Hello,

We hire out tools to building trades and repair everything in our own workshops. Our customers fit ceilings, ducts and cable trays, and their shoulders and backs give out. We want a passive, worn suit that supports both the raised arms and the bent back. We would take 1,000 a year in the smaller of two sizes.

With the upper arm level, each side should carry 4.2 kg, taken 160 mm from the shoulder joint. The wearer needs a second setting, at least a tenth weaker, that he can choose by hand with the suit on. Arms must rise to at least 130 degrees from hanging and swing at least 65 degrees outward from straight ahead. Arm lengths differ, so the support must also work 200 mm from the joint, on arms up to 330 mm round.

At 100 degrees of hip bend the suit should take at least 15 N m off the back, and nothing up to 30 degrees, so that people can walk. They also kneel and squat to 120 degrees, and must be able to let the back support go from the front.

The suit may weigh 2.7 kg. The end stops of each shoulder joint must take 20 N m, and hand controls 100 N. An empty arm support must stay out of the wearer's way and not fly up.

Expect about 1,000 arm lifts a shift, with sweat, rain and plaster dust. Wearing parts should last a year. Several people share a suit, so whatever lies against the arm must come off for washing. Our workshops have hand tools and a bench press.

We understand that you have the usual shop for worn equipment, with machining, sheet metal, welding, printing and sewing, and suppliers for castings, forgings, mouldings, rubber, composites, heat treatment and finishes.

Regards,
Fleet manager

The designer's answer:

**What the wearer's joints ask for**

- Arm lift: 4.2 kg is 41 N. At 160 mm that is 6.6 N m about each shoulder.
- Abuse: 20 N m on a stop is 100 N at the cuff, 200 mm out.
- Back: 15 N m, starting after 30 degrees of hip.
- Mass: 2.7 kg for two arm supports, a vest and a leg harness. This is the hardest target.

**Where the loads go**

| Choice | Alternative, sized | Why it loses | Taken |
|---|---|---|---|
| Arm support's footing | Side struts from a hip belt, 450 × 40 × 6 aluminium: 0.30 kg each | Ties chest to hip, so bending fights it | Frame up the back and over each shoulder |
| Back support | Hinged hip and thigh bars, four of 300 × 22 × 5: 0.37 kg before hinges | Mass, and hard parts beside a kneeling hip | Two elastic bands down to the thighs |
| Shoulder spring | Steel coil for 297 N and 87 mm: 2.5 wire on 13.5 mean diameter, 47 coils, 118 mm closed | The run from lever pin to roller is 56 mm, and a coil can't bend round the roller | Loop of elastic tape |
| Swivel bearings | Plain washers: 41 N × 166 mm / 19 mm = 358 N on each; drag 2 × 0.15 × 358 N × 9.5 mm = 1.0 N m | Tires the arm on an axis that should be free | Needle thrust bearings |
| Cuff slide | Plain slide on a 9 mm rail: 41 N × 62 mm / 9 mm = 280 N on each edge | About 84 N of friction at 0.15; it binds | Miniature ball guide |

Nothing rigid joins the vest to the hips. The two frames are independent, so each can follow its own shoulder blade.

**Lifting a level arm with tape**

The tape is 15 × 1 mm, wound five times into a loop 290 mm round when slack. It runs from a lever over a roller on the shoulder link, behind a roller on the arm bar, and round an anchor pin.

With the arm level the loop is stretched by 44%. It then pulls with 2 × 75 mm² × 3.3 MPa × 0.44 = 218 N, at 32 mm from the axis: 7.0 N m. At its longest it is stretched by 60% and pulls with 297 N.

The plies are tacked only at the two eyes, so each bends alone over the 11 mm roller: 1/(11 + 1) = 8% strain. A single 5 mm tape would bend nearly four times as hard.

The lever moves the spring's end on a 15 mm crank. Down gives 7.0 N m, up 5.5. Down, it stands 20 degrees past dead centre, so the spring itself holds it, with 1.2 N m when the arm hangs but only 0.2 at the top. Whether a brush from the front can flip it there must be tried.

**Shoulder axes**

| Axis | Travel | Needs | Has |
|---|---|---|---|
| Swivel | 150° | Free swing; 20 N m on its stop | 20 N m / 18 mm = 1.1 kN, 2.5 mm from the 6 mm seat of its pin: about 130 MPa in bending |
| Elevation | −45 to 155° | 6.6 N m for the load, about 0.4 for the support's own weight | 7.0 N m from the spring; 20 N m / 39 mm = 510 N on the rear buffer |
| Telescope | 60 mm | Free slide under load | Ball guide; the ends of the shell's pocket stop it |

A 100 N push on the outer side of the far cuff puts 100 × 248 / 19 = 1.3 kN on the swivel's thrust bearings, which are rated at 28 kN static. Short dry bushes take the radial load.

**Parking an empty arm**

Below 9 degrees the spring draws the arm back. In the last 18 degrees to the rear, a lip on the arm bar's hub squeezes past a polyurethane buffer and holds there. A spring-loaded pin locks the swivel. The wearer parks the support with his arm still in the cuff, and only then opens it.

**Frame and link**

100 N at the cuff acts about 300 mm ahead of the lower end of the frame's window. The two rails there are 12 × 6 mm: 30 N m / 144 mm³ = 208 MPa, before the corners add their share. 6061-T6 yields at 240 to 275 MPa, which is too close. 7075-T6 yields at about 470. A rated lift puts 140 MPa on the window's corners, over and over, so the frame's cut edges are ground back and polished; its fatigue life isn't proven yet.

At a 36 mm radius the bend strains the surface by 6/78 = 7.7%, near what hard 7075 stands. So frames and links are solution-treated flat, bent soft, aged, and only then drilled. The less loaded inner plate is 6061-T6, bent hard.

**Bands for the back**

Each degree of hip draws a band by about 1.8 mm. Set to start at 30 degrees, it is stretched by 126 mm at 100 degrees. At 1 N/mm and about 80 mm behind the spine, two bands give 2 × 126 × 0.08 = 20 N m. Each lower strap crosses to the other thigh. Cam buckles at the collarbones let out the whole stretch.

**Pieces, materials and processes**

| Pieces | Material | Process and what it asks |
|---|---|---|
| Frames, links | 7075-T6, 6 and 4 mm | Laser, bent soft on a radius punch, aged, drilled in a jig, frames' cut edges ground back and polished, painted |
| Inner plates | 6061-T6, 4 mm | Laser, bent at 16 mm radius |
| Swivel blocks, arm bars, levers | 7075-T6 | Milled, since seats and holes must line up; bars and levers anodised |
| Axles, posts, pivots | 42CrMo4 | Turned, nickel plated |
| Rollers | Acetal | Turned |
| Cuff shells, spring brackets, strap guides | PA6-GF30 | Moulded, with draft; ribs and hooks come free |
| Buffers | Polyurethane | Cut from tube |
| Vest, wings, thigh cuffs | Spacer and coated fabric | Die cut, sewn |
| Mesh, bindings | Fabric | Laser, which seals the edges |
| Straps, back bands | Polyester webbing, woven elastic | Cut from the roll, sewn |
| Shoulder springs | Woven elastic | Cut from the roll, wound on a former at even tension, bar-tacked |

Bought: thrust bearings, bushes, ball guides, buckles and other strap fittings, screws, dowel pins, inserts and cord loops. There are no cables or hoses. The only lines to route are straps, and a moulded lip keeps the tension strap off the frame's edge.

**Building and mending it**

The arm bar goes onto the inner plate between its bearings, then lever and spring, then the outer link closes over them. Bracket and cuff follow. The swivel joins this arm to its frame, which slides into a sleeve on the vest.

To change a shoulder spring, the workshop takes off the cuff, the bracket and the link's outer plate and presses the lever's crank pin out. A back band comes away with its clips, because the strap's eye slips out through a 4 mm gap. The cuff's liner is held by touch tape; once its strap is drawn out of the cord and the shell's slot, it comes off for washing.

A worn harness is changed whole, for one that is kept in stock ready-sewn. The straps' eyes slip out of the band clips, the tension straps are drawn out of the guides and the frames' slots, four screws free the strap guides, and the frames slide out of their sleeves.

**Check against the brief**

| Target | Verdict |
|---|---|
| 1,000 a year | Processes suit it; not costed. Only one size is drawn, and its fit on wearers of the smaller size has still to be tried |
| 4.2 kg at 160 mm, arm level | Not shown yet: the spring gives 7.0 N m and the support's own weight takes about 0.4, which leaves 6.6 N m, or just 4.2 kg. A weave of 3.1 MPa would leave only about 3.9 kg. Nothing is left over for friction, for tape that slackens with use, or if the 0.4 is guessed too low, so the tape needs more section in reserve, and the lift must be weighed at the cuff |
| Second setting, a tenth weaker | Met: 5.5 against 7.0 N m |
| Rise 130°, outward 65° | Met: 155° and 76° |
| Reach to 200 mm, 330 mm girth | Met: 220 mm, and about 330 mm round, where the strap's touch tapes still lap by 20 mm. As the strap doubles back, one cut 20 mm shorter would close only to about 320 mm |
| 15 N m at 100°, none to 30° | Met by calculation: 20 N m, if the adjusters are set right |
| Squat to 120° | Missed until the back bands are longer: at 120° they stretch by 90 × 1.8 / 132 = 123%, and no tearing test shows yet that they can't snap. The hips can bend that far; thigh cuffs touch the waist belt from about 127° |
| Release from the front | Met: the cam buckles at the collarbones let out 189 mm, a band's whole stretch at 135° |
| 2.7 kg | Missed: about 3.0 kg estimated. Carbon-fibre frames alone can't mend it: about 2 × 93 cm³ at 1.6 instead of 2.8 g/cm³ saves 0.22 kg. Other pieces must be lightened too, unless the buyer takes a heavier suit |
| Stops 20 N m, controls 100 N | To be proof-loaded |
| Empty support stays away and down | Parking to be tested; missed if it is pulled out of its catch, since it then flies up |
| A year of lifts | To be tested, above all on the shoulder springs, stretched by up to 60%, and the frames' corners; whichever fails early needs less stretch or more metal |
| Sweat, rain, dust | To be tested; the joints have no seals, and the thrust bearings are of steel that rusts. If they rust or clog within the year, seals must be added |
| Washable, repairable | Met: the liner comes off for washing, and springs, bands and bearings can be changed with hand tools and a press. Worn sewn straps would need a sewing machine, so a ready-sewn harness is stocked, and changed whole with hand tools |

The trade-offs, of which I accept only the last three:

- An empty support that is pulled out of its catch and let go still runs up with ½ × 297 N × 87 mm = 13 J. There is no damper; a damper would add mass. The catch must hold until a hand frees it, and engage only when a hand sets it, or it would trap an arm that reaches back. A loose support must be slowed without braking a working arm; both have to be tried, and add to the 3.0 kg. The model below has neither yet, nor the longer bands, the shoulder tape of more section and the lighter pieces asked for here, and it can't be released without them.
- The tape's 3.3 MPa is a hard demand on the weaver; even 3.1 MPa would be one. The back bands stretch by 189/132 = 143% at 135 degrees of hip, near the limit of such a weave. They must be longer, with more section to keep 1 N/mm, until tearing tests show that none can snap on a squatting wearer; that takes room down the back.
- The lever is stiff with the arm hanging, at an estimated 84 N. It should be set with the arm raised.
- Lift fades above level, to an estimated 5.0 N m at 135 degrees on the high setting and 3.1 on the low.
- Above about 136 degrees the upper arm comes near the swivel, and the right cuff can touch the chest buckle when it is swung far inward. The soft vest has to give.

design.py (build123d, millimetres) builds the pieces and their assembly, and ends with product, the parts list, where each made piece names the folder of its shop programs. Its other words: bodies: what moves as one, the first standing still; joins: how the copies of a body hold; joints: a tree, each at 0 in the pose drawn; stops: copies that meet at the end of a range; springs: their two ends; order: each copy with the way it comes from, and how far; show: about six seconds of the product at work; stands: false if it is held, hung or bolted down; mounted: what a wall, door or bench holds; slings: cloth or cord fast to two bodies; bends: pressed aside as the other moves; in_place: wound, tied or threaded where it sits; carries: the load of its use; yearly: how many are made in a year; spec: the ratings, loads, sizes and flows of such a product; tools: tool points with their payload; tolerances: datums, sizes and fits that matter, by piece. Part 1 of 3:

FILE: design.py
import functools
import math
from collections import Counter, namedtuple

from build123d import *


# ---------------------------------------------------------------- sizes
# Pose. The trunk's own frame has x to the wearer's right, y forward and z up from the vest's hem.
TRUNK_AT, TRUNK_LEAN, TRUNK_STOOP = (0, 0, 270), 19, 10
SWIVEL_POSE = {"right": 3, "left": -47}  # forward from straight out
ELEVATION_POSE, TELESCOPE_POSE = {"right": 73, "left": 100}, 60
BAND_POSE = {"right": 12, "left": -10}  # upper clip, down from the frame's knee
HIP_AT, HIP_POSE = {"right": (118, 130, 155), "left": (-63, 144, 190)}, {"right": 73, "left": 100}
HIP_TURN, HIP_TWIST = {"right": -31, "left": 3}, {"right": 16, "left": -18}
# The swivel ends where the link nears its own frame, with the level arm 76 degrees out from straight ahead; the soft vest gives the rest.
SWIVEL_RANGE, ELEVATION_RANGE, TELESCOPE_TRAVEL = (-85, 65), (-45, 155), 60
PARKED = -15  # the swivel's locked place: with the arm support in its catch, the cuff stands behind the shoulder
HIP_RANGE, HIP_SUPPORT, HIP_DRAW = (0, 135), 30, 1.8  # where support begins at the earliest, and the mm by which a degree of hip draws the other side's lower clip
BAND_STRETCH, BAND_RAISED = round((HIP_RANGE[1] - HIP_SUPPORT) * HIP_DRAW), -35  # a band's stretch in a full squat, and the upper clip's place when it is drawn up to the guide

# Standard faces: ISO 10642 head, ISO 273 clearance hole, tap drill
SCREW_HEAD, CLEARANCE, TAP_DRILL = {3: 6.72, 4: 8.96, 5: 11.2}, {3: 3.4, 4: 4.5, 5: 5.5}, {3: 2.5, 4: 3.3, 5: 4.2}
SUNK = 0.1  # a head's depth under its face
RUN, END_PLAY = 0.04, 0.2  # running fits and end play
PRESS, LEAD_IN, MOUTH = 0.03, 0.4, 0.3  # grip of IT7 pins in H7 holes, and the chamfers of shafts and holes

# Each shoulder axis runs between two needle thrust bearings AXK1226 with washers AS1226, which take the tilting moment (1.3 kN each at 100 N on the cuff,
# against a static rating of 28 kN). A short dry bush takes the radial load. One M5 screw clamps the journal to its plate; a key holds the axle meanwhile
JOURNAL_D, THRUST_D, THRUST_T, THRUST_WASHER, THRUST_PLAY, THRUST_ROOM = 12, 26, 4, 1, 0.15, 26.5
THRUST_BAND = 0.05  # plus or minus, on the lengths of journal and hub that set the bearings' play
BUSH_D, BUSH_L, BUSH_GRIP = 14, 4, 0.04
AXLE_D, AXLE_SHORT, AXLE_THREAD, AXLE_KEY, AXLE_KEY_DEPTH = 8, 0.4, 10.5, 5, 4
CAP_D, CAP_T = 18, 3.5

# Back frame
FRAME_T, PLATE = 6, 4  # the frame's plate and the link's
FRAME_BEND_R, LINK_BEND_R, BEND_R = 6 * FRAME_T, 5 * PLATE, 4 * PLATE  # frame and link are of 7075, bent soft and then aged to T6; the inner plate is of 6061, bent hard
METAL_K = 0.5  # where the neutral fibre lies
FRAME_AT, FRAME_YAW, FRAME_LEAN, FRAME_PITCH = (112, -11, 400), 9, 7, 2
STAY_UPPER, STAY_LOWER, STAY_BEND = 130, 245, 10
WINDOW_RUN, WINDOW_BEND, TOP_BEND = 100, 31, 56
FRAME_W, STAY_W, FOOT_W, STAY_SKEW = 54, 44, 26, 5
STAY_SLOT = [(84, 26), (155, 24), (358, 12)]  # lightens the stay inside its sleeve, as (down, width)
NECK_W, NECK_OUT, WINDOW_RAIL, WINDOW_ENDS = 44, 45, 12, (18, 74)
SWIVEL_AHEAD, SWIVEL_OUT, SWIVEL_R = 60, 51, 23
FRAME_CORNER, FRAME_EDGE = 5, 0.6  # corners and edges of window and strap slot; a rated lift puts 140 MPa there, so all cut edges of the frame are ground back and polished

# Strap guide
GUIDE_DOWN, GUIDE_ENDS, GUIDE_T, GUIDE_SCREWS = 43, (-26, 32), 4, 41
GUIDE_SLOT_W, GUIDE_SLOT, GUIDE_BAR = 28, (6, 18), 7
FRAME_SLOT, LIP_W, LIP_T, LIP_PROUD = (2, 23), 26, 2.5, 1.5  # its lip reaches through the frame, and keeps the strap off the metal
GUIDE_BOSS_D, FLAP_HOLE_D = 6, 6.5  # its bosses stand on the frame, through the sleeve's flap

# Swivel
BLOCK_T, SPIGOT_D, SPIGOT_L, BLOCK_SCREW_R, BLOCK_SCREW_ANGLE = 9, 25, FRAME_T + END_PLAY, 18.5, 45
TAIL_W, TAIL_L, RECESS_DEPTH = 16, 38, 3
STOP_R, STOP_ANGLE, STOP_D, STOP_SEAT, STOP_L, GROOVE_W, GROOVE_DEPTH = 18, 105, 7, 6, 4, 7.6, 3.5
AXLE_CONE_D, SPACER_BORE, SWIVEL_CAP_D, SWIVEL_SKIRT = 13, 8.1, 29, 3.5  # the cap's skirt shields the lower bearing
RECESS_FLOOR, SWIVEL_FOOT = BLOCK_T - RECESS_DEPTH, -SPIGOT_L - THRUST_PLAY - THRUST_T
LINK_UNDER = RECESS_FLOOR + THRUST_T

# Lock, an index plunger with a rest position. In work the knob's two prongs stand on the sleeve's base and keep the pin clear of the block.
# Turned by a quarter, they drop past the base's flats, and the pin finds its socket.
LOCK_R, LOCK_D, SOCKET_D, LOCK_LIFT, LOCK_SPARE, LOCK_TURN = 31, 7, 7.6, 4.5, 0.5, 90
SLEEVE_THREAD, SLEEVE_FLATS, SLEEVE_D, SLEEVE_BORE, SLEEVE_H, SLEEVE_ROOF = 10, 11, 9.5, 7.1, 10, 1.5
SLEEVE_PITCH, SLEEVE_RELIEF, SLEEVE_ROOT, SLEEVE_BASE = 0.75, 1.3, 4.5, 5  # a fine thread, as on index plungers for sheet
KNOB_D, KNOB_NECK, KNOB_BORE, KNOB_TOP, KNOB_CONE, KNOB_EDGE = 19, 14, 10, 4.5, 2, 0.8
KNOB_SKIRT, KNOB_SLOT, KNOB_SLOT_H = SLEEVE_BASE - LOCK_LIFT - SLEEVE_H, SLEEVE_FLATS + 0.7, LOCK_LIFT + END_PLAY
SPRING_SEAT, SPRING_GUIDE_D, STEM_D, STEM_HOLE, LOCK_NOSE = 3.5, 5, 3, 3.1, 0.8
SLEEVE_INSIDE, LOCK_TOP = PLATE + SLEEVE_H - SLEEVE_ROOF, PLATE + SLEEVE_H + KNOB_TOP
LOCK_SHOULDER = SLEEVE_INSIDE - LOCK_LIFT - LOCK_SPARE
LOCK_SPRING_D, LOCK_SPRING_WIRE, LOCK_SPRING_FREE = 6.6, 0.5, 12  # 2 N seated, 5 N pulled
LOCK_SPRING_L = SLEEVE_INSIDE - SPRING_SEAT - LOCK_LIFT

# Shoulder link. Its side plane has x forward, y up and z outward from the inner plate, about the elevation axis.
LINK_RUN, BEVEL, BEVEL_BEND, LINK_DROP, GAP = 116, 17, 36, 56, 34.5
LINK_FRONT, LINK_REAR, INNER_FRONT = 12, -39, 7
CHEEK = [(13, -27, 10), (-4, -35, 14), (-64, -1, 16), (-64, 26, 16), (-46, 41, 12)]
INNER_CHEEK = [(INNER_FRONT, 36, 20), (16, 10, 20), (16, -17, 16), (-41, -15, 30), *CHEEK[2:]]
FLANGE_END, FLANGE_SCREWS = 42, [(52, -3), (70, -7)]
ROLLER_AT, STOP_POST_AT, PEG_AT = (-4, 44), (-39, -5), (-10, 4)
POST_D, POST_SPIGOT_D, POST_SPIGOT, POST_THREAD, POST_CORE = 8, 6, 1.4, 9, 11.5  # posts and peg stand in reamed holes
POST_SINK_D = 4.8  # their threads are countersunk, so that the screws' heads seat in the plate alone
# The arm meets a buffer at each end, on posts that both plates hold; at the rear, 20 N m put 510 N on it
BUFFER_D, BUFFER_T, HANG_BUFFER_D, HANG_BUFFER_L, LEVER_BUFFER_D = 24, 12, 18, 15, 12
ROLLER_D, ROLLER_RIM, ARM_ROLLER_D, ARM_ROLLER_RIM, RIM_T, ROLLER_PLAY = 11, 24, 10, 15.5, 1.5, 0.1  # each roller is at least ten times as large across as the spring's tape is thick, and the rims guide it
POST_R = (POST_D - RUN) / 2

# Level lever: the spring lifts the level arm with 7.0 N m when the lever points down, and with 5.5 when it points up. It is set with the arm raised.
# Down, it lies 20 degrees past dead centre, where the spring holds it with 1.2 N m (arm hanging) to 0.2 (at the top); a knock from behind presses it on to its stop.
LEVER_AT, CRANK, LEVER_SWING = (-42, 24), (15, 0), 116
LEVER_W, FORK_W, LEVER_L, PADDLE, PADDLE_T, FORK_R = 21, 16, 50, 14, 5, 5.5
LEVER_TAIL, HEEL, HEEL_ENDS = 28.5, 7, (-22.5, 8)  # up, its tail lands on the thick hang buffer; a blow is then taken by a broad heel too, and by the lever buffer
PIVOT_D, PIVOT_FOOT, INNER_PIVOT_SEAT, CRANK_PIN_D, CRANK_PIN_L, CRANK_GRIP, CRANK_SLEEVE_D = 5, 11, 8, 6, 20, 0.02, 13

# Shoulder spring: one length of firm elastic tape of 3.3 MPa, woven 15 x 1 with two selvedges and wound into a loop of five plies, 290 round when slack.
# The plies are tacked together only at the two eyes, so each bends by itself on the rollers. At its longest the loop is stretched by 60%, and pulls with 297 N.
# It passes behind the arm's roller, which puts dead centre at 9 degrees: below that it draws the arm back, with 0.5 N m at most
SPRING_W, SPRING_PLY, SPRING_TURNS, SPRING_Z, SPRING_LAP, SPRING_SLACK, SPRING_MODULUS = 15, 1, 5, 23, 24, 290, 3.3
SPRING_T, SPRING_CUT = SPRING_TURNS * SPRING_PLY, SPRING_TURNS * SPRING_SLACK + SPRING_LAP

# Arm. Its frame has x along the upper arm, y toward its front and z outward.
BAR_T, BAR_W, BAR_L, BAR_SET, BAR_SCREWS = 5, 22, 157, -8, (125, 149)
HUB_R, HUB_W, HUB_END, AXLE_HEAD = 15.5, 10, 47, 2
# Catch: in the last 18 degrees to the rear a lip of the hub squeezes past the hang buffer. It goes on and off with about 3.5 N m, 16 N on the cuff
CATCH_R, CATCH_BITE = 2, 1.4
ARM_PIN_AT, ANCHOR_AT, ARM_PIN_D, ARM_PIN_SEAT, ARM_PIN_FOOT = 57, 73, 6, 8, 11
BAR_UNDER, BAR_MIDDLE, BAR_FACE, ARM_JOURNAL = THRUST_T, THRUST_T + BAR_T / 2, THRUST_T + BAR_T, 2 * THRUST_T + BAR_T + THRUST_PLAY
LIP_UNDER, BRACKET_WALL, BRACKET_TAIL, BRACKET_RAMP = SPRING_Z + FORK_W / 2, 3, 4, (85, 110)
LIMITER_D, LIMITER_HEAD_D, LIMITER_HEAD, LIMITER_PLAY = 8, 12, 1.5, 0.2  # sleeves in the bracket, so that the cuff's screws clamp only metal

# Telescope and cuff, about the cuff's middle
CUFF_NEAR, CUFF_R, LINER_T, SHELL_T, SHELL_W, SHELL_WRAP, RAIL_OUT = 160, 49, 4, 3, 70, 70, 62
# A miniature ball guide MGN9H lets the cuff slide under load. The ends of the shell's pocket stop the carriage's plate.
CARRIAGE_L, CARRIAGE_W, CARRIAGE_H, CARRIAGE_HOLES, CARRIAGE_THREAD = 39.9, 20, 8, (16, 15), 3
RAIL_W, RAIL_H, RAIL_PITCH, RAIL_HOLE, RAIL_SINK, RAIL_FLOOR, SLIDE_H = 9, 6.5, 20, 3.5, 6, 3, 10
MOUNT_L, MOUNT_W, MOUNT_T, MOUNT_WING, MOUNT_NOSE, MOUNT_SUNK = 40, 27, 6, 26, 12, 0.4
RAIL_L = MOUNT_L + TELESCOPE_TRAVEL
RAIL_SCREWS = range(RAIL_PITCH // 2, RAIL_L, RAIL_PITCH)
RAIL_START = BAR_L - MOUNT_L - CUFF_NEAR - TELESCOPE_TRAVEL
RAIL_UNDER = BAR_UNDER - MOUNT_T - SLIDE_H
CUFF_IN = RAIL_OUT - RAIL_UNDER
SPINE_TOP, SPINE_WALL, POCKET_W, POCKET_PLAY = BAR_UNDER - 1.5, 2.5, 28, 0.1
DRAFT, INSERT_WALL, INSERT_L, BOSS_D, RIB_T = 1, 0.5, 6, 8, 2
# The cuff's strap ends on a loop of elastic cord, which snaps past the lip of a cleat on the shell
CUFF_STRAP_SLOT, CORD_D, CORD_BEND, CORD_AT = (-24, -20), 4, 3, 20.5
CLEAT_L, CLEAT_T, CLEAT_H, CLEAT_LIP_L, CLEAT_LIP = 25, 3.5, 3, 12, 2.6
# Touch fasteners: two pairs of tapes hold the liner in the shell, and one pair sets the strap's length. Arcs are degrees round the arm
TAPE_T, TAPE_W, TAPE_AT, SHELL_TAPE_ARC, STRAP_LOOP_ARC, STRAP_HOOK_ARC = 1, 20, 24, (-6, 64), (112, 262), (201, 241)

# Cloth, webbing and their hardware. Cloth lies in flats and single bends, without creases or double curves
WEB, PAD, FACE, BINDING_T, BAND_T, SEAM_GAP = 1.2, 4, 1, 2, 1.5, 0.05
STRAP_W, SIDE_STRAP_W, WAIST_W, BAND_W = 25, 20, 38, 50  # stock webbing widths; slots are 1 wider
BAR, SLOT = 4, 4  # section of a buckle's or clip's bar, and the slot beside it
CLIP_W, CLIP_NOSE, CLIP_L = 62, 34, 27
CLIP_SPLIT = 4  # the strap's eye comes out through this gap when a band is changed
# A band is of a softer weave than the shoulder spring; it stretches by 143%, and pulls with 1 N/mm. The adjusters are set once, so that support begins at 30 degrees of hip or later:
# each band then gives 125 N (10 N m) at 100 degrees, and 190 N in a full squat. Adjusters and clips run through the hip loop, and the cam buckles let out the whole stretch.
BAND_L, BAND_EYE, BAND_IN, BAND_SKEW = 132, 26, 12, 7
ADJUSTER_DOWN, LOWER_STRAP_L, SIDE_STRAP_L, TENSION_STRAP_L, SHOULDER_STRAP_L = 48, 360, 350, 620, 350  # all webbing is straight, and cut and sewn alike on both sides
HIP_LOOP_W, HIP_LOOP_RISE, HIP_LOOP_FLANK, HIP_LOOP_FOOT = 76, 16, 3, 10
HIP_PAD_DOWN, HIP_PAD_PROUD, PAD_FLAT, HIP_TAB_AT, HIP_TAB_LAP = 40, 3, 20, 35, 18  # the hip pad hangs on the spine, on a tab at each side
SIDE_STRAP_AT, SIDE_STRAP_SLANT, SEAT_LAP = (58, 10), 35, 38  # where the side straps begin on the pad, as (out, up), and the lower straps' lap on the seat panels
PULL_LIFT, PULL_LOOP = 16, (30, 18, 22)  # the pull loop lies over the chest's hardware; its length, height and sewn lap
TAB_TAIL = 25  # the ends of the clip's tab lap each other, and are bar-tacked through three plies
WAIST_TAIL, CHEST_TAIL, CUFF_TAIL = 110, 74, 110  # free ends; all but 25 of the first two can be let out, but only 22 of the cuff's, where its touch tapes still lap by 20
BUCKLE_L, WAIST_BUCKLE_L, LADDER_L, LOOP_L, CAM_L, KEEPER_W = 50, 56, 30, 16, 28, 12
VEST_HEM, VEST_LEAVES, SHOULDER_PAD_W, WELT_W, BINDING_W, WING_W, WING_T = 30, 62, 60, 8, 12, 66, 4
EDGE_W, LUMBAR_H = 8, 66  # the bindings of vest, wings and thigh cuffs, and the patch above the hem
SHOULDER_LINE = [(120, 52, 441), (121, 108, 450), (120, 165, 426), (120, 202, 368), (120, 217, 250)]  # over the shoulder and down the chest
FLANK_LINE = [(146, 68, 88), (154, 126, 122), (140, 182, 152)]
WAIST_LINE = [(140, 211, 152), (88, 227, 152)]
WAIST_PAD, HIP_PAD, HIP_PAD_T = (110, 68), (152, 44), 5
LINER_W, LINER_ARC, CUFF_EYE_AT = 76, (-10, 200), -78  # degrees round the arm
THIGH_R, THIGH_T, THIGH_STRAP_AT, THIGH_KEEPER_AT = 90, 3, -160, 56
SEAT_LINE = [(-10, -112, 6), (-22, -108, 54), (-36, -84, 94)]  # round the buttock, about the hip joint

STRAP_TAIL = (28, 75, -140)
SHOULDER_ROUTE = [(119, 215, 200)]
LOWER_ROUTE, TAIL_ROOT, TAIL_LIFT = {"right": [(16, -6, 9), (1, 10, -59), (-4, 41, -75)], "left": [(22, -6, 30), (-12, 5, -89), (-39, 25, -117)]}, 19, 28
SIDE_ROUTE, SIDE_LEAD = {"right": [(104, 57, -70), (122, 74, -76), (227, 125, -10)], "left": [(157, 112, -85), (156, 126, -84), (118, 171, -63)]}, 44


# ---------------------------------------------------------------- helpers
def polar(radius, degrees, centre=(0, 0)):
    return centre[0] + radius * math.cos(math.radians(degrees)), centre[1] + radius * math.sin(math.radians(degrees))


def corners(points):
    """For each (x, y) or (x, y, radius) of a closed outline: where its rounding starts, its middle and where it ends."""
    flat, out = [Vector(*p[:2]) for p in points], []
    for k, point in enumerate(points):
        here, back, on = flat[k], (flat[k - 1] - flat[k]).normalized(), (flat[(k + 1) % len(flat)] - flat[k]).normalized()
        radius, half = point[2] if len(point) > 2 else 0, math.radians(back.get_angle(on)) / 2
        if radius and half < 1.56:
            reach = radius / math.tan(half)
            out.append((here + back * reach, here + (back + on).normalized() * radius * (1 / math.sin(half) - 1), here + on * reach))
        else:
            out.append((here, None, here))
    return out


def outline(points):
    """The face inside a polygon with rounded corners."""
    turns, edges = corners(points), []
    for (start, middle, end), (following, _, _) in zip(turns, turns[1:] + turns[:1]):
        if middle is not None:
            edges.append(Edge.make_three_point_arc(start, middle, end))
        if (following - end).length > 1e-6:
            edges.append(Edge.make_line(end, following))
    face = Face(Wire(edges))
    return face if face.normal_at().Z > 0 else -face


def round_circles(circles):
    """The corners of an edge that runs round (centre, radius) from the first circle to the last; a positive radius turns left."""
    ways = [math.degrees(math.atan2(b[1] - a[1], b[0] - a[0]) - math.asin((q - p) / math.dist(a, b))) for (a, p), (b, q) in zip(circles, circles[1:])]
    turns = [(come, (go - come + 180) % 360 - 180) for come, go in zip(ways, ways[1:])]
    return [(*polar(radius / math.cos(math.radians(wrap / 2)), come + wrap / 2 - 90, centre), abs(radius)) for (centre, radius), (come, wrap) in zip(circles[1:], turns)]


def drafted(points, z0, z1, angle=DRAFT):
    """A prism on that outline at z0, whose sides lean in by angle up to z1."""
    flat, top = [Vector(*p[:2]) for p in points], []
    turn = math.copysign(1, sum(a.cross(b).Z for a, b in zip(flat, flat[1:] + flat[:1])))
    lean = (z1 - z0) * math.tan(math.radians(angle)) * turn
    for k, p in enumerate(points):
        come, go = (flat[k] - flat[k - 1]).normalized(), (flat[(k + 1) % len(flat)] - flat[k]).normalized()
        corner = flat[k] + Vector(0, 0, 1).cross(come + go) * (lean / (1 + come.dot(go)))
        top.append((corner.X, corner.Y, p[2] - lean * math.copysign(1, come.cross(go).Z) if len(p) > 2 and p[2] else 0))
    return Solid.make_loft([Pos(0, 0, z0) * outline(points).outer_wire(), Pos(0, 0, z1) * outline(top).outer_wire()], ruled=True)


def box_outline(x0, x1, y0, y1, radius=0):
    return [(x0, y0, radius), (x1, y0, radius), (x1, y1, radius), (x0, y1, radius)]


def symmetric(half):
    """An outline from its half on the +y side."""
    return [*half, *((p[0], -p[1], *p[2:]) for p in half[::-1] if p[1])]


def point(place, x=0, y=0, z=0):
    return (place * Pos(x, y, z)).position


def way(place, x=0, y=0, z=0):
    return point(place, x, y, z) - place.position


def frame(origin, x_dir, z_dir):
    z_dir = Vector(z_dir).normalized()
    return Location(Plane(origin, Vector(x_dir) - z_dir * z_dir.dot(Vector(x_dir)), z_dir))


def other_side(place, flat=False):
    """The same place on the wearer's left, for a piece that is even about its XZ plane (flat: its XY plane) or mirrored in it."""
    origin, x_dir, z_dir = (Vector(-v.X, v.Y, v.Z) for v in (place.position, way(place, x=1), way(place, z=1)))
    return frame(origin, x_dir, -z_dir if flat else z_dir)


def meet(start, heading, place):
    """Where a line meets the XY plane of place."""
    return start + heading * (place.position - start).dot(way(place, z=1)) / heading.dot(way(place, z=1))


STRAIGHT = "straight"
Roll = namedtuple("Roll", "start width angle radius")  # start: in the flat, with x across the bend


class Course:
    """The way that a sheet runs: flats joined by bends. A station is (corner, normal of the flat that follows, radius at the corner);
    for the normal, None lays the bend square to the run, a number twists the flat by that angle, and STRAIGHT lays the bend as straight webbing takes it.
    The sheet lies from lift to lift + thickness above that surface."""

    def __init__(self, stations, thickness, lift=0, k=0.5):
        self.stations, self.thickness, self.lift, self.k = stations, thickness, lift, k
        self.points = [Vector(s[0]) for s in stations]
        self.frames = []
        for a, b, station in zip(self.points, self.points[1:], stations):
            run = (b - a).normalized()
            normal = station[1]
            if normal is STRAIGHT:
                come, up = way(self.frames[-1], x=1), way(self.frames[-1], z=1)
                axis = up.cross(run - come)
                normal = axis.cross(run) * up.dot(axis.cross(come))
            elif not isinstance(normal, (tuple, Vector)):
                normal = run.cross(way(self.frames[-1], y=1)).rotate(Axis((0, 0, 0), run), normal or 0)
            normal = Vector(normal)
            self.frames.append(frame(a, run, normal - run * run.dot(normal)))
        self.place = self.frames[0] * Pos(0, 0, lift)
        self.flats, self.rolls = [Location()], []
        for before, after, station in zip(self.frames, self.frames[1:], stations[1:]):
            normal, turned = way(before, z=1), way(after, z=1)
            across = normal.cross(turned).cross(normal).normalized()
            across *= math.copysign(1, across.dot(way(before, x=1)))
            angle = math.copysign(normal.get_angle(turned), -across.dot(turned))
            radius = station[2] - lift - thickness if angle > 0 else station[2] + lift
            begin = after.position - across * station[2] * math.tan(math.radians(abs(angle)) / 2) + normal * lift
            start = (self.place * self.flats[-1]).inverse() * frame(begin, across, normal)
            roll = Roll(start, math.radians(abs(angle)) * (radius + k * thickness), angle, radius)
            self.rolls.append(roll)
            self.flats.append(self.flats[-1] * start * self.turn(roll, roll.width) * start.inverse())

    def turn(self, roll, x):
        """Carries what lies x into a bend from the flat to its bent place."""
        axis = roll.radius + self.thickness if roll.angle > 0 else -roll.radius
        return Pos(0, 0, axis) * Rot(0, -roll.angle * x / roll.width, 0) * Pos(-x, 0, -axis)

    def layer(self, thickness, lift):
        return Course(self.stations, thickness, lift)

    def run(self, i):
        return (self.points[i + 1] - self.points[i]).length

    def seat(self, i, along=0, right=0, height=0):
        """A place on flat i, measured from its first corner, or back from its last if along is negative."""
        return self.frames[i] * Pos(along + self.run(i) * (along < 0), -right, height)

    def flat_point(self, i, spot, radius=0):
        p = point((self.place * self.flats[i]).inverse(), *spot)
        return p.X, p.Y, radius

    def spot(self, i, along=0, right=0, radius=0):
        """The same in the flat pattern, as a corner of an outline."""
        return self.flat_point(i, self.seat(i, along, right).position, radius)

    def line(self):
        return [self.spot(0), *(tuple(point(r.start, r.width / 2)) for r in self.rolls), self.flat_point(len(self.rolls), self.points[-1])]


def strip(line, widths, end_radius=0):
    """The outline of a panel along a line in the flat: one width, or (left, right) at each point."""
    line = [Vector(*p[:2]) for p in line]
    shaped, left, right = isinstance(widths, list), [], []
    for k, p in enumerate(line):
        near = line[max(k - 1, 0):k + 2]
        runs = [(b - a).normalized() for a, b in zip(near, near[1:])]
        if len(runs) == 2 and not shaped and runs[0].get_angle(runs[1]) < 0.3:
            continue
        side = Vector(0, 0, 1).cross(runs[0] + runs[-1]).normalized()
        side /= side.dot(Vector(0, 0, 1).cross(runs[0]))
        a, b = widths[k] if shaped else (widths / 2, widths / 2)
        radius = end_radius if len(runs) == 1 else 40 * shaped
        left.append((*tuple(p + side * a)[:2], radius))
        right.append((*tuple(p - side * b)[:2], radius))
    return right + left[::-1]


def parted(faces, place):
    """What lies before and what lies beyond the YZ plane of place."""
    before, beyond, plane = [], [], Plane(place.position, z_dir=way(place, x=1))
    for face in faces:
        for half, found in zip((beyond, before), face.split(plane, Keep.BOTH)):
            half += [f for f in (found if isinstance(found, list) else [found] if found else []) if f.area > 1e-4]
    return before, beyond


def bent_skin(face, course, flat, roll):
    """The faces of that part of a sheet which lies in one bend."""
    face, skin = face.moved(roll.start.inverse()), []
    chords = [(e @ (k / n), e @ ((k + 1) / n)) for e in face.edges() for n in [1 if e.geom_type == GeomType.LINE else 24] for k in range(n)]
    stops = sorted(v.X for v in face.vertices())
    stops = [stops[0], *(b for a, b in zip(stops, stops[1:]) if b - a > 0.2 and stops[-1] - b > 0.2), stops[-1]]
    for x0, x1 in zip(stops, stops[1:]):
        count, sections = 4 + int(abs(roll.angle) * (x1 - x0) / roll.width / 15), []
        for x in (x0 + (x1 - x0) * k / count for k in range(count + 1)):
            ys = [a.Y + (b.Y - a.Y) * (x - a.X) / (b.X - a.X) for a, b in chords if abs(b.X - a.X) > 1e-6 and min(a.X, b.X) - 1e-6 <= x <= max(a.X, b.X) + 1e-6]
            place = flat * roll.start * course.turn(roll, x)
            sections.append([point(place, x, y, z) for y, z in ((min(ys), 0), (max(ys), 0), (max(ys), course.thickness), (min(ys), course.thickness))])
        rails = [Edge.make_spline(list(rail), parameters=list(range(count + 1))) for rail in zip(*sections)]
        skin += [Face.make_surface_from_curves(a, b) for a, b in zip(rails, rails[1:] + rails[:1])]
        skin += [Face(Wire.make_polygon(end)) for end in (sections[0], sections[-1]) if (end[0] - end[1]).length > 1e-4]
    return skin


def draped(pattern, course):
    """A flat pattern, thickened and bent along its course."""
    skin, rest = [], pattern.faces()
    for flat, roll in zip(course.flats, [*course.rolls, None]):
        part, rest = parted(rest, roll.start) if roll else (rest, [])
        skin += [f for face in part for f in Solid.extrude(face, (0, 0, course.thickness)).moved(flat).faces()]
        if roll:
            part, rest = parted(rest, roll.start * Pos(roll.width, 0, 0))
            skin += [f for face in part for f in bent_skin(face, course, flat, roll)]
    keys = [tuple(round(c + 0.0001234, 3) for c in f.center(CenterOf.MASS)) for f in skin]
    count = Counter(keys)
    return Solid(Shell([f for f, key in zip(skin, keys) if count[key] == 1]))


def round_wheels(place, wheels):
    """Stations of a tape that runs round (centre, radius) in the XY plane of place; a positive radius turns left. It faces to its right."""
    ways = [math.degrees(math.atan2(b[1] - a[1], b[0] - a[0]) - math.asin((q - p) / math.dist(a, b))) for (a, p), (b, q) in zip(wheels, wheels[1:])]
    stations = [(point(place, *polar(wheels[0][1], ways[0] - 90, wheels[0][0])), way(place, *polar(1, ways[0] - 90)))]
    for (centre, radius), come, go in zip(wheels[1:], ways, ways[1:]):
        wrap = (go - come) % 360 if radius > 0 else -((come - go) % 360)
        count = math.ceil(abs(wrap) / 100)
        reach = radius / math.cos(math.radians(wrap / count / 2))
        stations += [(point(place, *polar(reach, come + wrap * (k + 0.5) / count - 90, centre)), None, abs(radius)) for k in range(count)]
    return stations + [(point(place, *polar(wheels[-1][1], ways[-1] - 90, wheels[-1][0])),)]


Panel = namedtuple("Panel", "course edge holes", defaults=[()])


def strap(stations, width, thickness=WEB, lift=0, end_radius=0):
    """A straight length of tape."""
    course = Course(stations, thickness, lift)
    first, *_, last = course.line()
    return Panel(course, strip([first, last], width, end_radius))


def straightened(stations):
    """The stations of straight webbing that starts as these do, and runs on over the same flats."""
    course = Course(stations, WEB)
    here, run, normal = course.points[0], way(course.frames[0], x=1), way(course.frames[0], z=1)
    straight = [(here, normal)]
    for flat, station in zip(course.frames[1:], stations[1:]):
        here, turned = meet(here, run, flat), way(flat, z=1)
        run, normal = run.rotate(Axis((0, 0, 0), normal.cross(turned)), normal.get_angle(turned)), turned
        straight.append((here, normal, station[2]))
    return [*straight, (here + run * run.dot(course.points[-1] - here),)]


def cloth(panel):
    """A piece of cloth or webbing: its flat pattern, laid as it is worn."""
    with BuildPart() as piece:
        with BuildSketch(mode=Mode.PRIVATE) as pattern:
            add(outline(panel.edge))
            for hole in panel.holes:
                add(outline(hole), mode=Mode.SUBTRACT)
        add(draped(pattern.sketch, panel.course))
    return piece.part


def turned(profile):
    """A piece turned about z from its (radius, z) corners."""
    with BuildPart() as piece:
        with BuildSketch(Plane.XZ):
            add(outline(profile))
        revolve(axis=Axis.Z)
    return piece.part


def countersunk(size, depth, sunk=SUNK):
    """The room for an ISO 10642 screw below a face at z = 0."""
    head, hole = SCREW_HEAD[size] / 2 + sunk, CLEARANCE[size] / 2
    return turned([(0, 0), (head, 0), (hole, hole - head), (hole, -depth), (0, -depth)])


def led_in(d, depth, mouth=MOUTH):
    """A hole with a lead-in, below a face at z = 0."""
    return turned([(0, 0), (d / 2 + mouth, 0), (d / 2, -mouth), (d / 2, -depth), (0, -depth)])


def tapped(size, thread, depth):
    """A blind tapped hole below a face at z = 0."""
    core = TAP_DRILL[size] / 2
    return turned([(0, 0), (size / 2, 0), (size / 2, -thread), (core, -thread), (core, -depth), (0, -depth - 0.6 * core)])


FLIP = Rot(180, 0, 0)


# ---------------------------------------------------------------- skeleton (right side, in the trunk's frame)
TRUNK = Pos(*TRUNK_AT) * Rot(0, TRUNK_LEAN, 0) * Rot(-TRUNK_STOOP, 0, 0)
FRAME = Pos(*FRAME_AT) * Rot(0, 0, FRAME_YAW) * Rot(0, FRAME_LEAN, 0) * Rot(-FRAME_PITCH, 0, 0)
STAY_KNEE = FRAME * Pos(0, 0, -STAY_UPPER) * Rot(STAY_BEND, 0, 0)
FRAME_TOP = FRAME * Rot(-WINDOW_BEND, 0, 0) * Pos(0, 0, WINDOW_RUN) * Rot(-TOP_BEND, 0, 0)
FRAME_COURSE = Course([(point(STAY_KNEE, z=-STAY_LOWER), way(STAY_KNEE, y=-1)), *((bend.position, None, FRAME_BEND_R) for bend in (STAY_KNEE, FRAME, FRAME_TOP)),
                       (point(FRAME_TOP, z=SWIVEL_AHEAD + SWIVEL_R),)], FRAME_T, k=METAL_K)
GUIDE = FRAME_COURSE.seat(1, -GUIDE_DOWN, 0, FRAME_T + FACE)
SWIVEL = FRAME_COURSE.seat(3, SWIVEL_AHEAD, SWIVEL_OUT, FRAME_T) * Rot(0, 0, -90)
BLOCK_SCREWS = [polar(BLOCK_SCREW_R, -90 + side * BLOCK_SCREW_ANGLE) for side in (-1, 1)]

# In the link's frame: z on the swivel axis, x outward
LINK_BEVEL = Pos(LINK_RUN, 0, LINK_UNDER) * Rot(0, BEVEL_BEND, 0)
LINK_CHEEK = LINK_BEVEL * Pos(BEVEL, 0, 0) * Rot(0, BEVEL_BEND, 0)
SIDE = LINK_CHEEK * Pos(LINK_DROP, 0, -GAP) * Rot(0, 0, 90)
LINK_COURSE = Course([((-SWIVEL_R, 0, LINK_UNDER), (0, 0, 1)), (LINK_BEVEL.position, None, LINK_BEND_R), (LINK_CHEEK.position, None, LINK_BEND_R),
                      (point(SIDE, 0, -LINK_DROP, GAP),)], PLATE, k=METAL_K)
INNER_RISE = (LINK_UNDER - SIDE.position.Z) / way(SIDE, y=1).Z
INNER_COURSE = Course([((FLANGE_END, 0, LINK_UNDER), (0, 0, 1)), (point(SIDE, y=INNER_RISE), None, BEND_R + PLATE), (point(SIDE, y=-LINK_DROP),)], PLATE, -PLATE, k=METAL_K)

# In the side plane
LEVER_POSE = math.degrees(math.atan2(STOP_POST_AT[1] - LEVER_AT[1], STOP_POST_AT[0] - LEVER_AT[0])) - 90 + LEVER_SWING / 2
LEVER = Pos(*LEVER_AT, SPRING_Z) * Rot(0, 0, LEVER_POSE)
LEVER_BACK = math.dist(LEVER_AT, STOP_POST_AT) * math.cos(math.radians(LEVER_SWING / 2)) - HANG_BUFFER_D / 2
ARM = {side: Rot(0, 0, angle - 90) for side, angle in ELEVATION_POSE.items()}
BAR_REAR = BAR_SET - BAR_W / 2
BAR_NOSE = point(Rot(0, 0, 90 - ELEVATION_RANGE[1]), *ROLLER_AT).Y - BUFFER_D / 2
CATCH_SEAT = tuple(point(Rot(0, 0, 90 - ELEVATION_RANGE[0]), *STOP_POST_AT))[:2]
CRANK_AT = tuple(point(LEVER, *CRANK))[:2]
BAND_AT = {side: FRAME_COURSE.frames[0] * Pos(STAY_LOWER, BAND_IN, FRAME_T + FACE + BAND_T + BAR / 2) * Rot(0, 0, 180 - BAND_SKEW) * Pos(down, 0, 0) for side, down in BAND_POSE.items()}
CUFF = Pos(CUFF_NEAR + TELESCOPE_POSE, BAR_SET, 0)
CUFF_AXIS = Location(Plane((0, 0, -CUFF_IN), (0, 0, 1), (1, 0, 0)))  # x toward the spine, y toward the back of the arm


# ---------------------------------------------------------------- frame
def stay_spot(course, down, out, radius=0):
    """A corner of a pattern that lies on the stay: so far down from the window, and out from the stay's middle line."""
    right = out - (down - GUIDE_DOWN) * math.tan(math.radians(STAY_SKEW))
    return course.spot(0, STAY_UPPER - down, right, radius) if down > STAY_UPPER else course.spot(1, STAY_UPPER - down, right, radius)


def frame_panel():
    spot, clear = FRAME_COURSE.spot, 9
    flank = lambda side: [stay_spot(FRAME_COURSE, STAY_UPPER + STAY_LOWER, side * FOOT_W / 2, 12), stay_spot(FRAME_COURSE, STAY_UPPER - 3 * clear, side * STAY_W / 2, 60), spot(1, GUIDE_ENDS[0] - GUIDE_DOWN, side * FRAME_W / 2, 60),
                          spot(2, clear, side * FRAME_W / 2, 12), spot(2, -clear, NECK_OUT + side * NECK_W / 2, 12), spot(3, clear, NECK_OUT + side * NECK_W / 2), spot(3, SWIVEL_AHEAD - SWIVEL_R - 4, SWIVEL_OUT + side * SWIVEL_R),
                          spot(3, SWIVEL_AHEAD + SWIVEL_R, SWIVEL_OUT + side * SWIVEL_R, SWIVEL_R)]
    rail = lambda along, side: spot(2, along, (share := (along - clear) / (WINDOW_RUN - 2 * clear)) * NECK_OUT + side * ((FRAME_W + share * (NECK_W - FRAME_W)) / 2 - WINDOW_RAIL), FRAME_CORNER)
    window = [rail(along, side) for along, side in zip((*WINDOW_ENDS, *WINDOW_ENDS[::-1]), (1, 1, -1, -1))]
    slot = [spot(1, along - GUIDE_DOWN, side * GUIDE_SLOT_W / 2, FRAME_CORNER) for along, side in zip((*FRAME_SLOT, *FRAME_SLOT[::-1]), (1, 1, -1, -1))]
    lightening = [stay_spot(FRAME_COURSE, down, side * width / 2, width / 2 - 1) for side in (1, -1) for down, width in STAY_SLOT[::side]]
    return Panel(FRAME_COURSE, flank(1) + flank(-1)[::-1], [window, slot, lightening])


FRAME_PANEL = frame_panel()
ON_FRAME = FRAME_COURSE.place.inverse()
GUIDE_HOLES = [ON_FRAME * GUIDE * Pos(0, side * GUIDE_SCREWS / 2, -FACE) for side in (-1, 1)]
BLOCK_HOLES = [ON_FRAME * SWIVEL * Pos(*at, -FRAME_T) * FLIP for at in BLOCK_SCREWS]


@functools.cache
def make_right_frame():
    with BuildPart() as piece:
        add(cloth(FRAME_PANEL))
        fillet([edge for face in piece.faces() for opening in face.inner_wires() for edge in opening.edges()], FRAME_EDGE)
        with Locations(ON_FRAME * SWIVEL):
            add(led_in(SPIGOT_D, FRAME_T + 1), mode=Mode.SUBTRACT)
        with Locations(*GUIDE_HOLES):
            Cylinder(3 / 2, 3 * FRAME_T, mode=Mode.SUBTRACT)
        with Locations(*BLOCK_HOLES):
            add(countersunk(4, FRAME_T + 1), mode=Mode.SUBTRACT)
    return piece.part


def mirrored(right):
    with BuildPart() as piece:
        add(right)
        mirror(about=Plane.XZ, mode=Mode.REPLACE)
    return piece.part


def make_left_frame():
    return mirrored(make_right_frame())


def guide_lip():
    """It hangs from the far edge of the guide's opening, and the strap turns round its tip."""
    with BuildPart() as lip:
        add(FLIP * drafted(box_outline(GUIDE_SLOT[1], GUIDE_SLOT[1] + LIP_T, -LIP_W / 2, LIP_W / 2), 0, FACE + FRAME_T + LIP_PROUD))
        fillet(lip.faces().sort_by(Axis.Z)[0].edges().filter_by(Axis.Y), LIP_T / 2 - 0.25)
    return lip.part


def make_strap_guide():
    low, high = GUIDE_ENDS
    half, slot, bar = FRAME_W / 2, GUIDE_SLOT_W / 2, GUIDE_SLOT[0] - GUIDE_BAR
    with BuildPart() as piece:
        with BuildSketch():
            add(outline(symmetric([(high, half, 4), (low + 10, half, 12), (low, half - 5, 3), (low, slot, 2), (bar, slot, 1.5)])))
            add(outline(box_outline(*GUIDE_SLOT, -slot, slot, 1.5)), mode=Mode.SUBTRACT)
        extrude(amount=GUIDE_T, taper=2 * DRAFT)
        fillet(piece.faces().sort_by(Axis.Z)[-1].edges(), 0.8)
        add(guide_lip())
        with Locations([(0, side * GUIDE_SCREWS / 2, GUIDE_T) for side in (-1, 1)]):
            with Locations((0, 0, -GUIDE_T)):
                Cylinder(GUIDE_BOSS_D / 2, FACE, align=(Align.CENTER, Align.CENTER, Align.MAX))
            add(countersunk(3, GUIDE_T + FACE), mode=Mode.SUBTRACT)
    return piece.part


# ---------------------------------------------------------------- swivel and lock
GROOVE_ENDS = [STOP_ANGLE + end + side * math.degrees((GROOVE_W - STOP_D) / 2 / STOP_R) for end, side in zip(SWIVEL_RANGE, (1, -1))]


def block_outline():
    with BuildSketch(mode=Mode.PRIVATE) as plan:
        Circle(SWIVEL_R)
        add(Rot(0, 0, PARKED) * outline(box_outline(0, TAIL_L, -TAIL_W / 2, TAIL_W / 2, TAIL_W / 2)))
        fillet([v for v in plan.vertices() if abs(math.hypot(v.X, v.Y) - SWIVEL_R) < 0.01 and 1 < v.X < SWIVEL_R - 0.01], 6)
    return plan.sketch


def stop_groove():
    with BuildSketch(mode=Mode.PRIVATE) as plan:
        SlotArc(Edge.make_circle(STOP_R, Plane.XY, *GROOVE_ENDS), GROOVE_W)
    return plan.sketch


@functools.cache
def make_right_swivel_block():
    with BuildPart() as piece:
        extrude(block_outline(), BLOCK_T, dir=(0, 0, 1))
        Cylinder((SPIGOT_D - RUN) / 2, SPIGOT_L, align=(Align.CENTER, Align.CENTER, Align.MAX))
        with Locations((0, 0, BLOCK_T)):
            CounterBoreHole(BUSH_D / 2, THRUST_ROOM / 2, RECESS_DEPTH)
        extrude(Pos(0, 0, BLOCK_T) * stop_groove(), GROOVE_DEPTH, dir=(0, 0, -1), mode=Mode.SUBTRACT)
        with Locations((*polar(LOCK_R, PARKED), BLOCK_T)):
            CounterSinkHole(SOCKET_D / 2, SOCKET_D / 2 + LEAD_IN, counter_sink_angle=90)
        with Locations(*BLOCK_SCREWS):
            Hole(4 / 2)
        ends = [f for f in piece.faces().filter_by(Plane.XY) if abs(f.center().Z - RECESS_FLOOR) < 0.01 or abs(f.center().Z + SPIGOT_L) < 0.01]
        chamfer([e for f in ends for e in f.edges().filter_by(GeomType.CIRCLE) if abs(e.radius - THRUST_ROOM / 2) > 0.01], MOUTH)
    return piece.part


def make_left_swivel_block():
    return mirrored(make_right_swivel_block())


def thrust_cage():
    """The needle cage with the washer that stays on the hub, above z = 0."""
    return ring(JOURNAL_D + 0.1, [(THRUST_D, 0, THRUST_T - THRUST_WASHER)])


def thrust_washer():
    """The washer that stays with the axle."""
    return ring(JOURNAL_D + 0.1, [(THRUST_D, THRUST_T - THRUST_WASHER, THRUST_T)])


def make_swivel_thrust_cage():
    return thrust_cage()


def make_swivel_thrust_washer():
    return thrust_washer()


def make_arm_thrust_cage():
    return thrust_cage()


def make_arm_thrust_washer():
    return thrust_washer()


def make_axle_bush():
    return stepped([(BUSH_D + BUSH_GRIP, -BUSH_L / 2, BUSH_L / 2)], JOURNAL_D)


def shank(steps):
    """The outside of a pin, from (diameter, from, to) of its steps, with a lead-in at both ends."""
    (first, low), *middle, (last, high) = [(d / 2, z) for d, *span in steps for z in span]
    return [(first - LEAD_IN, low), (first, low + LEAD_IN), *middle, (last, high - LEAD_IN), (last - LEAD_IN, high)]

def stepped(steps, bore=0):
    profile = shank(steps)
    return turned([(bore / 2, profile[0][1]), *profile, (bore / 2, profile[-1][1])])


def ring(bore, steps):
    """A washer or spacer, from (diameter, from, to) of its steps."""
    return turned([(bore / 2, steps[0][1]), *((d / 2, z) for d, *span in steps for z in span), (bore / 2, steps[-1][2])])


def axle(profile):
    """From its outside, foot first: tapped M5 in the foot, with a hexagon socket in the head."""
    (_, foot), (_, top), core, key = profile[0], profile[-1], TAP_DRILL[5] / 2, AXLE_KEY / 2
    floor = top - AXLE_KEY_DEPTH - 1
    with BuildPart() as piece:
        add(turned([(5 / 2, foot), *profile, (key, top), (key, floor), (core, floor - 0.6 * (key - core)), (core, foot + AXLE_THREAD), (5 / 2, foot + AXLE_THREAD)]))
        with BuildSketch(Plane.XY.offset(top)):
            RegularPolygon(key + RUN, 6, major_radius=False)
        extrude(amount=-AXLE_KEY_DEPTH, mode=Mode.SUBTRACT)
    return piece.part


LINK_TOP, CONE_DEPTH = LINK_UNDER + PLATE, (AXLE_CONE_D - AXLE_D) / 2
SWIVEL_AXLE = [*shank([(AXLE_D - RUN, SWIVEL_FOOT + AXLE_SHORT, LINK_TOP)])[:2], ((AXLE_D - RUN) / 2, LINK_TOP - CONE_DEPTH - RUN / 2),
               (AXLE_CONE_D / 2 - LEAD_IN, LINK_TOP - LEAD_IN), (AXLE_CONE_D / 2 - LEAD_IN, LINK_TOP)]
SWIVEL_SPACER, AXLE_CAP = [(JOURNAL_D - RUN, 0, LINK_UNDER - SWIVEL_FOOT)], [(CAP_D, 0, CAP_T)]
SWIVEL_STOP = [(STOP_SEAT + PRESS, -PLATE, 0), (STOP_D, 0, STOP_L)]


def make_swivel_axle():
    """Its cone head lies flush in the link."""
    return axle(SWIVEL_AXLE)


def make_swivel_spacer():
    """The swivel's journal; its length sets the play of the thrust bearings."""
    return ring(SPACER_BORE, SWIVEL_SPACER)


def make_swivel_stop():
    """Pressed into the link from below; its shoulder and the groove's floor keep it there."""
    return stepped(SWIVEL_STOP)


def cap(d, skirt=0):
    with BuildPart() as piece:
        add(ring(CLEARANCE[5], [(d, -skirt, CAP_T)]))
        chamfer(piece.faces().sort_by(Axis.Z)[-1].outer_wire().edges(), LEAD_IN)
        with Locations((0, 0, CAP_T)):
            add(countersunk(5, CAP_T), mode=Mode.SUBTRACT)
        Cylinder(THRUST_ROOM / 2, THRUST_T, align=(Align.CENTER, Align.CENTER, Align.MAX), mode=Mode.SUBTRACT)
    return piece.part


def make_axle_cap():
    return cap(CAP_D)


def make_swivel_cap():
    return cap(SWIVEL_CAP_D, SWIVEL_SKIRT)


def make_lock_sleeve():
    top, thread, bore, barrel, relief = PLATE + SLEEVE_H, SLEEVE_THREAD / 2, SLEEVE_BORE / 2, SLEEVE_D / 2, PLATE - SLEEVE_RELIEF
    base = [(KNOB_NECK / 2, PLATE), (KNOB_NECK / 2, PLATE + SLEEVE_BASE), (barrel, PLATE + SLEEVE_BASE)]
    with BuildPart() as piece:
        add(turned([(bore, 0), (SLEEVE_ROOT, 0), (thread, thread - SLEEVE_ROOT), (thread, relief), (SLEEVE_ROOT, relief), (SLEEVE_ROOT, PLATE), *base, (barrel, top - LEAD_IN),
                    (barrel - LEAD_IN, top), (STEM_HOLE / 2, top), (STEM_HOLE / 2, SLEEVE_INSIDE), (bore, SLEEVE_INSIDE)]))
        Box(2 * KNOB_NECK, SLEEVE_FLATS, 2 * top, mode=Mode.INTERSECT)
    return piece.part


def make_lock_pin():
    pin, guide, stem = LOCK_D / 2, SPRING_GUIDE_D / 2, STEM_D / 2  # stem threaded M3
    return turned([(0, -LOCK_LIFT), (pin - LOCK_NOSE, -LOCK_LIFT), (pin, LOCK_NOSE - LOCK_LIFT), (pin, SPRING_SEAT), (guide, SPRING_SEAT), (guide, LOCK_SHOULDER),
                   (stem, LOCK_SHOULDER), (stem, LOCK_TOP - LEAD_IN), (stem - LEAD_IN, LOCK_TOP), (0, LOCK_TOP)])


def make_lock_knob():
    bore, neck, rim = KNOB_BORE / 2, KNOB_NECK / 2, KNOB_D / 2
    with BuildPart() as piece:
        add(turned([(STEM_D / 2, 0), (bore, 0), (bore, KNOB_SKIRT), (neck, KNOB_SKIRT), (neck, 0), (rim, KNOB_CONE), (rim, KNOB_TOP - KNOB_EDGE), (rim - KNOB_EDGE, KNOB_TOP), (STEM_D / 2, KNOB_TOP)]))
        with Locations((0, 0, KNOB_SKIRT)):
            Box(KNOB_D, KNOB_SLOT, 2 * KNOB_SLOT_H, mode=Mode.SUBTRACT)
    return piece.part


def make_lock_spring():
    return ring(LOCK_SPRING_D - 2 * LOCK_SPRING_WIRE, [(LOCK_SPRING_D, 0, LOCK_SPRING_L)])


# ---------------------------------------------------------------- shoulder link
def link_panel():
    top = lambda x, y, radius=0: LINK_COURSE.flat_point(0, (x, y, 0), radius)
    cheek = lambda x, y, radius=0: LINK_COURSE.flat_point(2, point(SIDE, x, y), radius)
    return Panel(LINK_COURSE, [top(-SWIVEL_R, SWIVEL_R, SWIVEL_R), top(LOCK_R, SWIVEL_R, 60), top(LINK_RUN - 12, LINK_FRONT, 60), cheek(LINK_FRONT, LINK_DROP - 10), *(cheek(*c) for c in CHEEK), cheek(LINK_REAR, LINK_DROP - 10, 12),
                               top(LINK_RUN - 12, LINK_REAR, 30), top(LOCK_R / 2, -SWIVEL_R, 60), top(-SWIVEL_R, -SWIVEL_R, SWIVEL_R)])


def inner_panel():
    top = lambda x, y, radius=0: INNER_COURSE.flat_point(0, (x, y, 0), radius)
    cheek = lambda x, y, radius=0: INNER_COURSE.flat_point(1, point(SIDE, x, y), radius)
    root, front, rear = INNER_COURSE.points[1].X - BEND_R, INNER_FRONT, LINK_REAR + 4
    return Panel(INNER_COURSE, [top(FLANGE_END, front, 6), *(cheek(*c) for c in INNER_CHEEK), cheek(rear, LINK_DROP - 10, 12), top(root, rear, 6), top(FLANGE_END, rear / 2, 6)])


LINK_PANEL, INNER_PANEL = link_panel(), inner_panel()
ON_LINK, ON_INNER = LINK_COURSE.place.inverse(), INNER_COURSE.place.inverse()
STOP_PLACE = Pos(*polar(STOP_R, STOP_ANGLE), LINK_UNDER) * FLIP
POSTS, POST_MOUTH = (ROLLER_AT, STOP_POST_AT), (SCREW_HEAD[4] - POST_SPIGOT_D) / 2 + SUNK  # a post's hole is countersunk for its screw
LINK_SCREW_HOLES = [ON_LINK * Pos(*at, LINK_TOP) for at in FLANGE_SCREWS]
LINK_PIN_HOLES = [(ON_LINK * STOP_PLACE, STOP_SEAT, MOUTH), (ON_LINK * SIDE * Pos(*LEVER_AT, GAP) * FLIP, PIVOT_D, MOUTH), (ON_LINK * Pos(0, 0, LINK_TOP), AXLE_D, CONE_DEPTH),
                  *((ON_LINK * SIDE * Pos(*at, GAP + PLATE), POST_SPIGOT_D, POST_MOUTH) for at in (*POSTS, PEG_AT))]
LINK_LOCK_HOLE = ON_LINK * Pos(LOCK_R, 0, LINK_TOP)  # M10 x 0.75
INNER_PIN_HOLES = [(ON_INNER * SIDE * Pos(*LEVER_AT), INNER_PIVOT_SEAT, MOUTH), (ON_INNER * SIDE, AXLE_D, MOUTH), *((ON_INNER * SIDE * Pos(*at, -PLATE) * FLIP, POST_SPIGOT_D, POST_MOUTH) for at in POSTS)]
INNER_TAPPED_HOLES = [ON_INNER * Pos(*at, LINK_UNDER) for at in FLANGE_SCREWS]  # M4


def link_plate(panel, pin_holes, tapped_holes, thread, screw_holes=()):
    with BuildPart() as piece:
        add(cloth(panel))
        for place in screw_holes:
            with Locations(place):
                add(countersunk(4, PLATE + 1), mode=Mode.SUBTRACT)
        for place, d, mouth in pin_holes:
            with Locations(place):
                add(led_in(d, PLATE + 1, mouth), mode=Mode.SUBTRACT)
        with Locations(*tapped_holes):
            Cylinder(thread / 2, 3 * PLATE, mode=Mode.SUBTRACT)
    return piece.part


@functools.cache
def make_right_link():
    return link_plate(LINK_PANEL, LINK_PIN_HOLES, [LINK_LOCK_HOLE], SLEEVE_THREAD, LINK_SCREW_HOLES)


def make_left_link():
    return mirrored(make_right_link())


@functools.cache
def make_right_inner_plate():
    return link_plate(INNER_PANEL, INNER_PIN_HOLES, INNER_TAPPED_HOLES, 4)


def make_left_inner_plate():
    return mirrored(make_right_inner_plate())


PEG_L, SPIGOT_R = GAP - SPRING_Z + SPRING_W / 2, (POST_SPIGOT_D - RUN) / 2


def post_end(shoulder, out):
    """From the spigot's end to the post's body; out is the way that the spigot points along z."""
    return [(radius, shoulder + out * z) for radius, z in ((SPIGOT_R - MOUTH, POST_SPIGOT), (SPIGOT_R, POST_SPIGOT - MOUTH), (SPIGOT_R, 0), (POST_R, 0))]


def post_hole():
    """The tapped hole of a post or peg, below the spigot's end at z = 0."""
    with BuildPart() as hole:
        add(tapped(4, POST_THREAD, POST_CORE))
        add(led_in(4, POST_THREAD, (POST_SINK_D - 4) / 2))
    return hole.part


def make_post():
    with BuildPart() as piece:
        add(turned([(0, -POST_SPIGOT), *post_end(0, -1), *post_end(GAP, 1)[::-1], (0, GAP + POST_SPIGOT)]))
        with Locations(Pos(0, 0, GAP + POST_SPIGOT), Pos(0, 0, -POST_SPIGOT) * FLIP):
            add(post_hole(), mode=Mode.SUBTRACT)
    return piece.part


def make_spring_peg():
    with BuildPart() as piece:
        add(turned([(0, POST_SPIGOT), *post_end(0, 1), (POST_R, LEAD_IN - PEG_L), (POST_R - LEAD_IN, -PEG_L), (0, -PEG_L)]))
        with Locations((0, 0, POST_SPIGOT)):
            add(post_hole(), mode=Mode.SUBTRACT)
    return piece.part


ROLLER_ENDS, ROLLER_TREAD = (BUFFER_T + 2 * END_PLAY, GAP - 2 * END_PLAY), (SPRING_Z - FORK_W / 2, SPRING_Z + FORK_W / 2)
SPRING_ROLLER = [(ROLLER_RIM, ROLLER_ENDS[0], ROLLER_TREAD[0]), (ROLLER_D, *ROLLER_TREAD), (ROLLER_RIM, ROLLER_TREAD[1], ROLLER_TREAD[1] + RIM_T), (ROLLER_D, ROLLER_TREAD[1] + RIM_T, ROLLER_ENDS[1])]


def make_spring_roller():
    return ring(POST_D + ROLLER_PLAY, SPRING_ROLLER)


def make_stop_buffer():
    return ring(POST_D, [(BUFFER_D, 0, BUFFER_T)])


def make_hang_buffer():
    return ring(POST_D, [(HANG_BUFFER_D, 0, HANG_BUFFER_L)])


def make_lever_buffer():
    return ring(POST_D, [(LEVER_BUFFER_D, 0, GAP - HANG_BUFFER_L)])


PIVOT_R, CHEEK_T = (PIVOT_D - RUN) / 2, (LEVER_W - FORK_W) / 2


def pivot_profile(hole, foot, cheek):
    """A stub on which the lever turns: pressed into the plate's hole below z = 0."""
    seat, journal, top = (hole + PRESS) / 2, PIVOT_R, foot + cheek
    return [(0, -PLATE), (seat - LEAD_IN, -PLATE), (seat, LEAD_IN - PLATE), (seat, 0), (PIVOT_FOOT / 2, 0), (PIVOT_FOOT / 2, foot), (journal, foot), (journal, top - LEAD_IN), (journal - LEAD_IN, top), (0, top)]


INNER_PIVOT = (INNER_PIVOT_SEAT, SPRING_Z - LEVER_W / 2 - HEEL - END_PLAY, CHEEK_T + HEEL)
OUTER_PIVOT = (PIVOT_D, GAP - SPRING_Z - LEVER_W / 2 - END_PLAY, CHEEK_T)


def make_crank_pin():
    """ISO 2338 m6, pressed into both cheeks of the lever."""
    radius, lead = CRANK_PIN_D / 2, CRANK_PIN_D / 10
    return turned([(0, 0), (radius - lead, 0), (radius, lead), (radius, CRANK_PIN_L - lead), (radius - lead, CRANK_PIN_L), (0, CRANK_PIN_L)])


CRANK_SLEEVE = [(CRANK_SLEEVE_D, END_PLAY - FORK_W / 2, FORK_W / 2 - END_PLAY)]


def make_crank_sleeve():
    return ring(CRANK_PIN_D + ROLLER_PLAY, CRANK_SLEEVE)


def make_inner_pivot():
    return turned(pivot_profile(*INNER_PIVOT))


def make_outer_pivot():
    return turned(pivot_profile(*OUTER_PIVOT))


LEVER_OUTLINE = symmetric([(LEVER_L, PADDLE_T / 2, 2), (LEVER_L - PADDLE, PADDLE_T / 2, 12), (LEVER_TAIL, LEVER_BACK, 6), (-LEVER_TAIL, LEVER_BACK, 3)])
HEEL_OUTLINE = box_outline(*HEEL_ENDS, -LEVER_BACK, LEVER_BACK, 3)
FORK_OUTLINE = box_outline(-LEVER_TAIL - FORK_W, LEVER_L - PADDLE, -FORK_W / 2, FORK_W / 2, FORK_R)


def mouths(piece, *levels):
    """The rims of the holes in a piece's faces at these heights."""
    return [e for e in piece.edges().filter_by(GeomType.CIRCLE) if e.is_closed and any(abs(e.arc_center.Z - z) < 0.01 for z in levels)]


def make_level_lever():
    """A fork whose crank pin holds the spring. Down, it stretches the spring and passes dead centre; up, its tail lies on the same buffer."""
    with BuildPart() as piece:
        extrude(outline(LEVER_OUTLINE), LEVER_W / 2, both=True)
        extrude(outline(HEEL_OUTLINE), LEVER_W / 2 + HEEL, dir=(0, 0, -1))
        with BuildSketch(Plane.XZ):
            add(outline(FORK_OUTLINE))
        extrude(amount=LEVER_L, both=True, mode=Mode.SUBTRACT)
        Hole(PIVOT_D / 2)
        with Locations(CRANK):
            Hole((CRANK_PIN_D - CRANK_GRIP) / 2)
        chamfer(mouths(piece, LEVER_W / 2, -LEVER_W / 2, -LEVER_W / 2 - HEEL), MOUTH)
    return piece.part
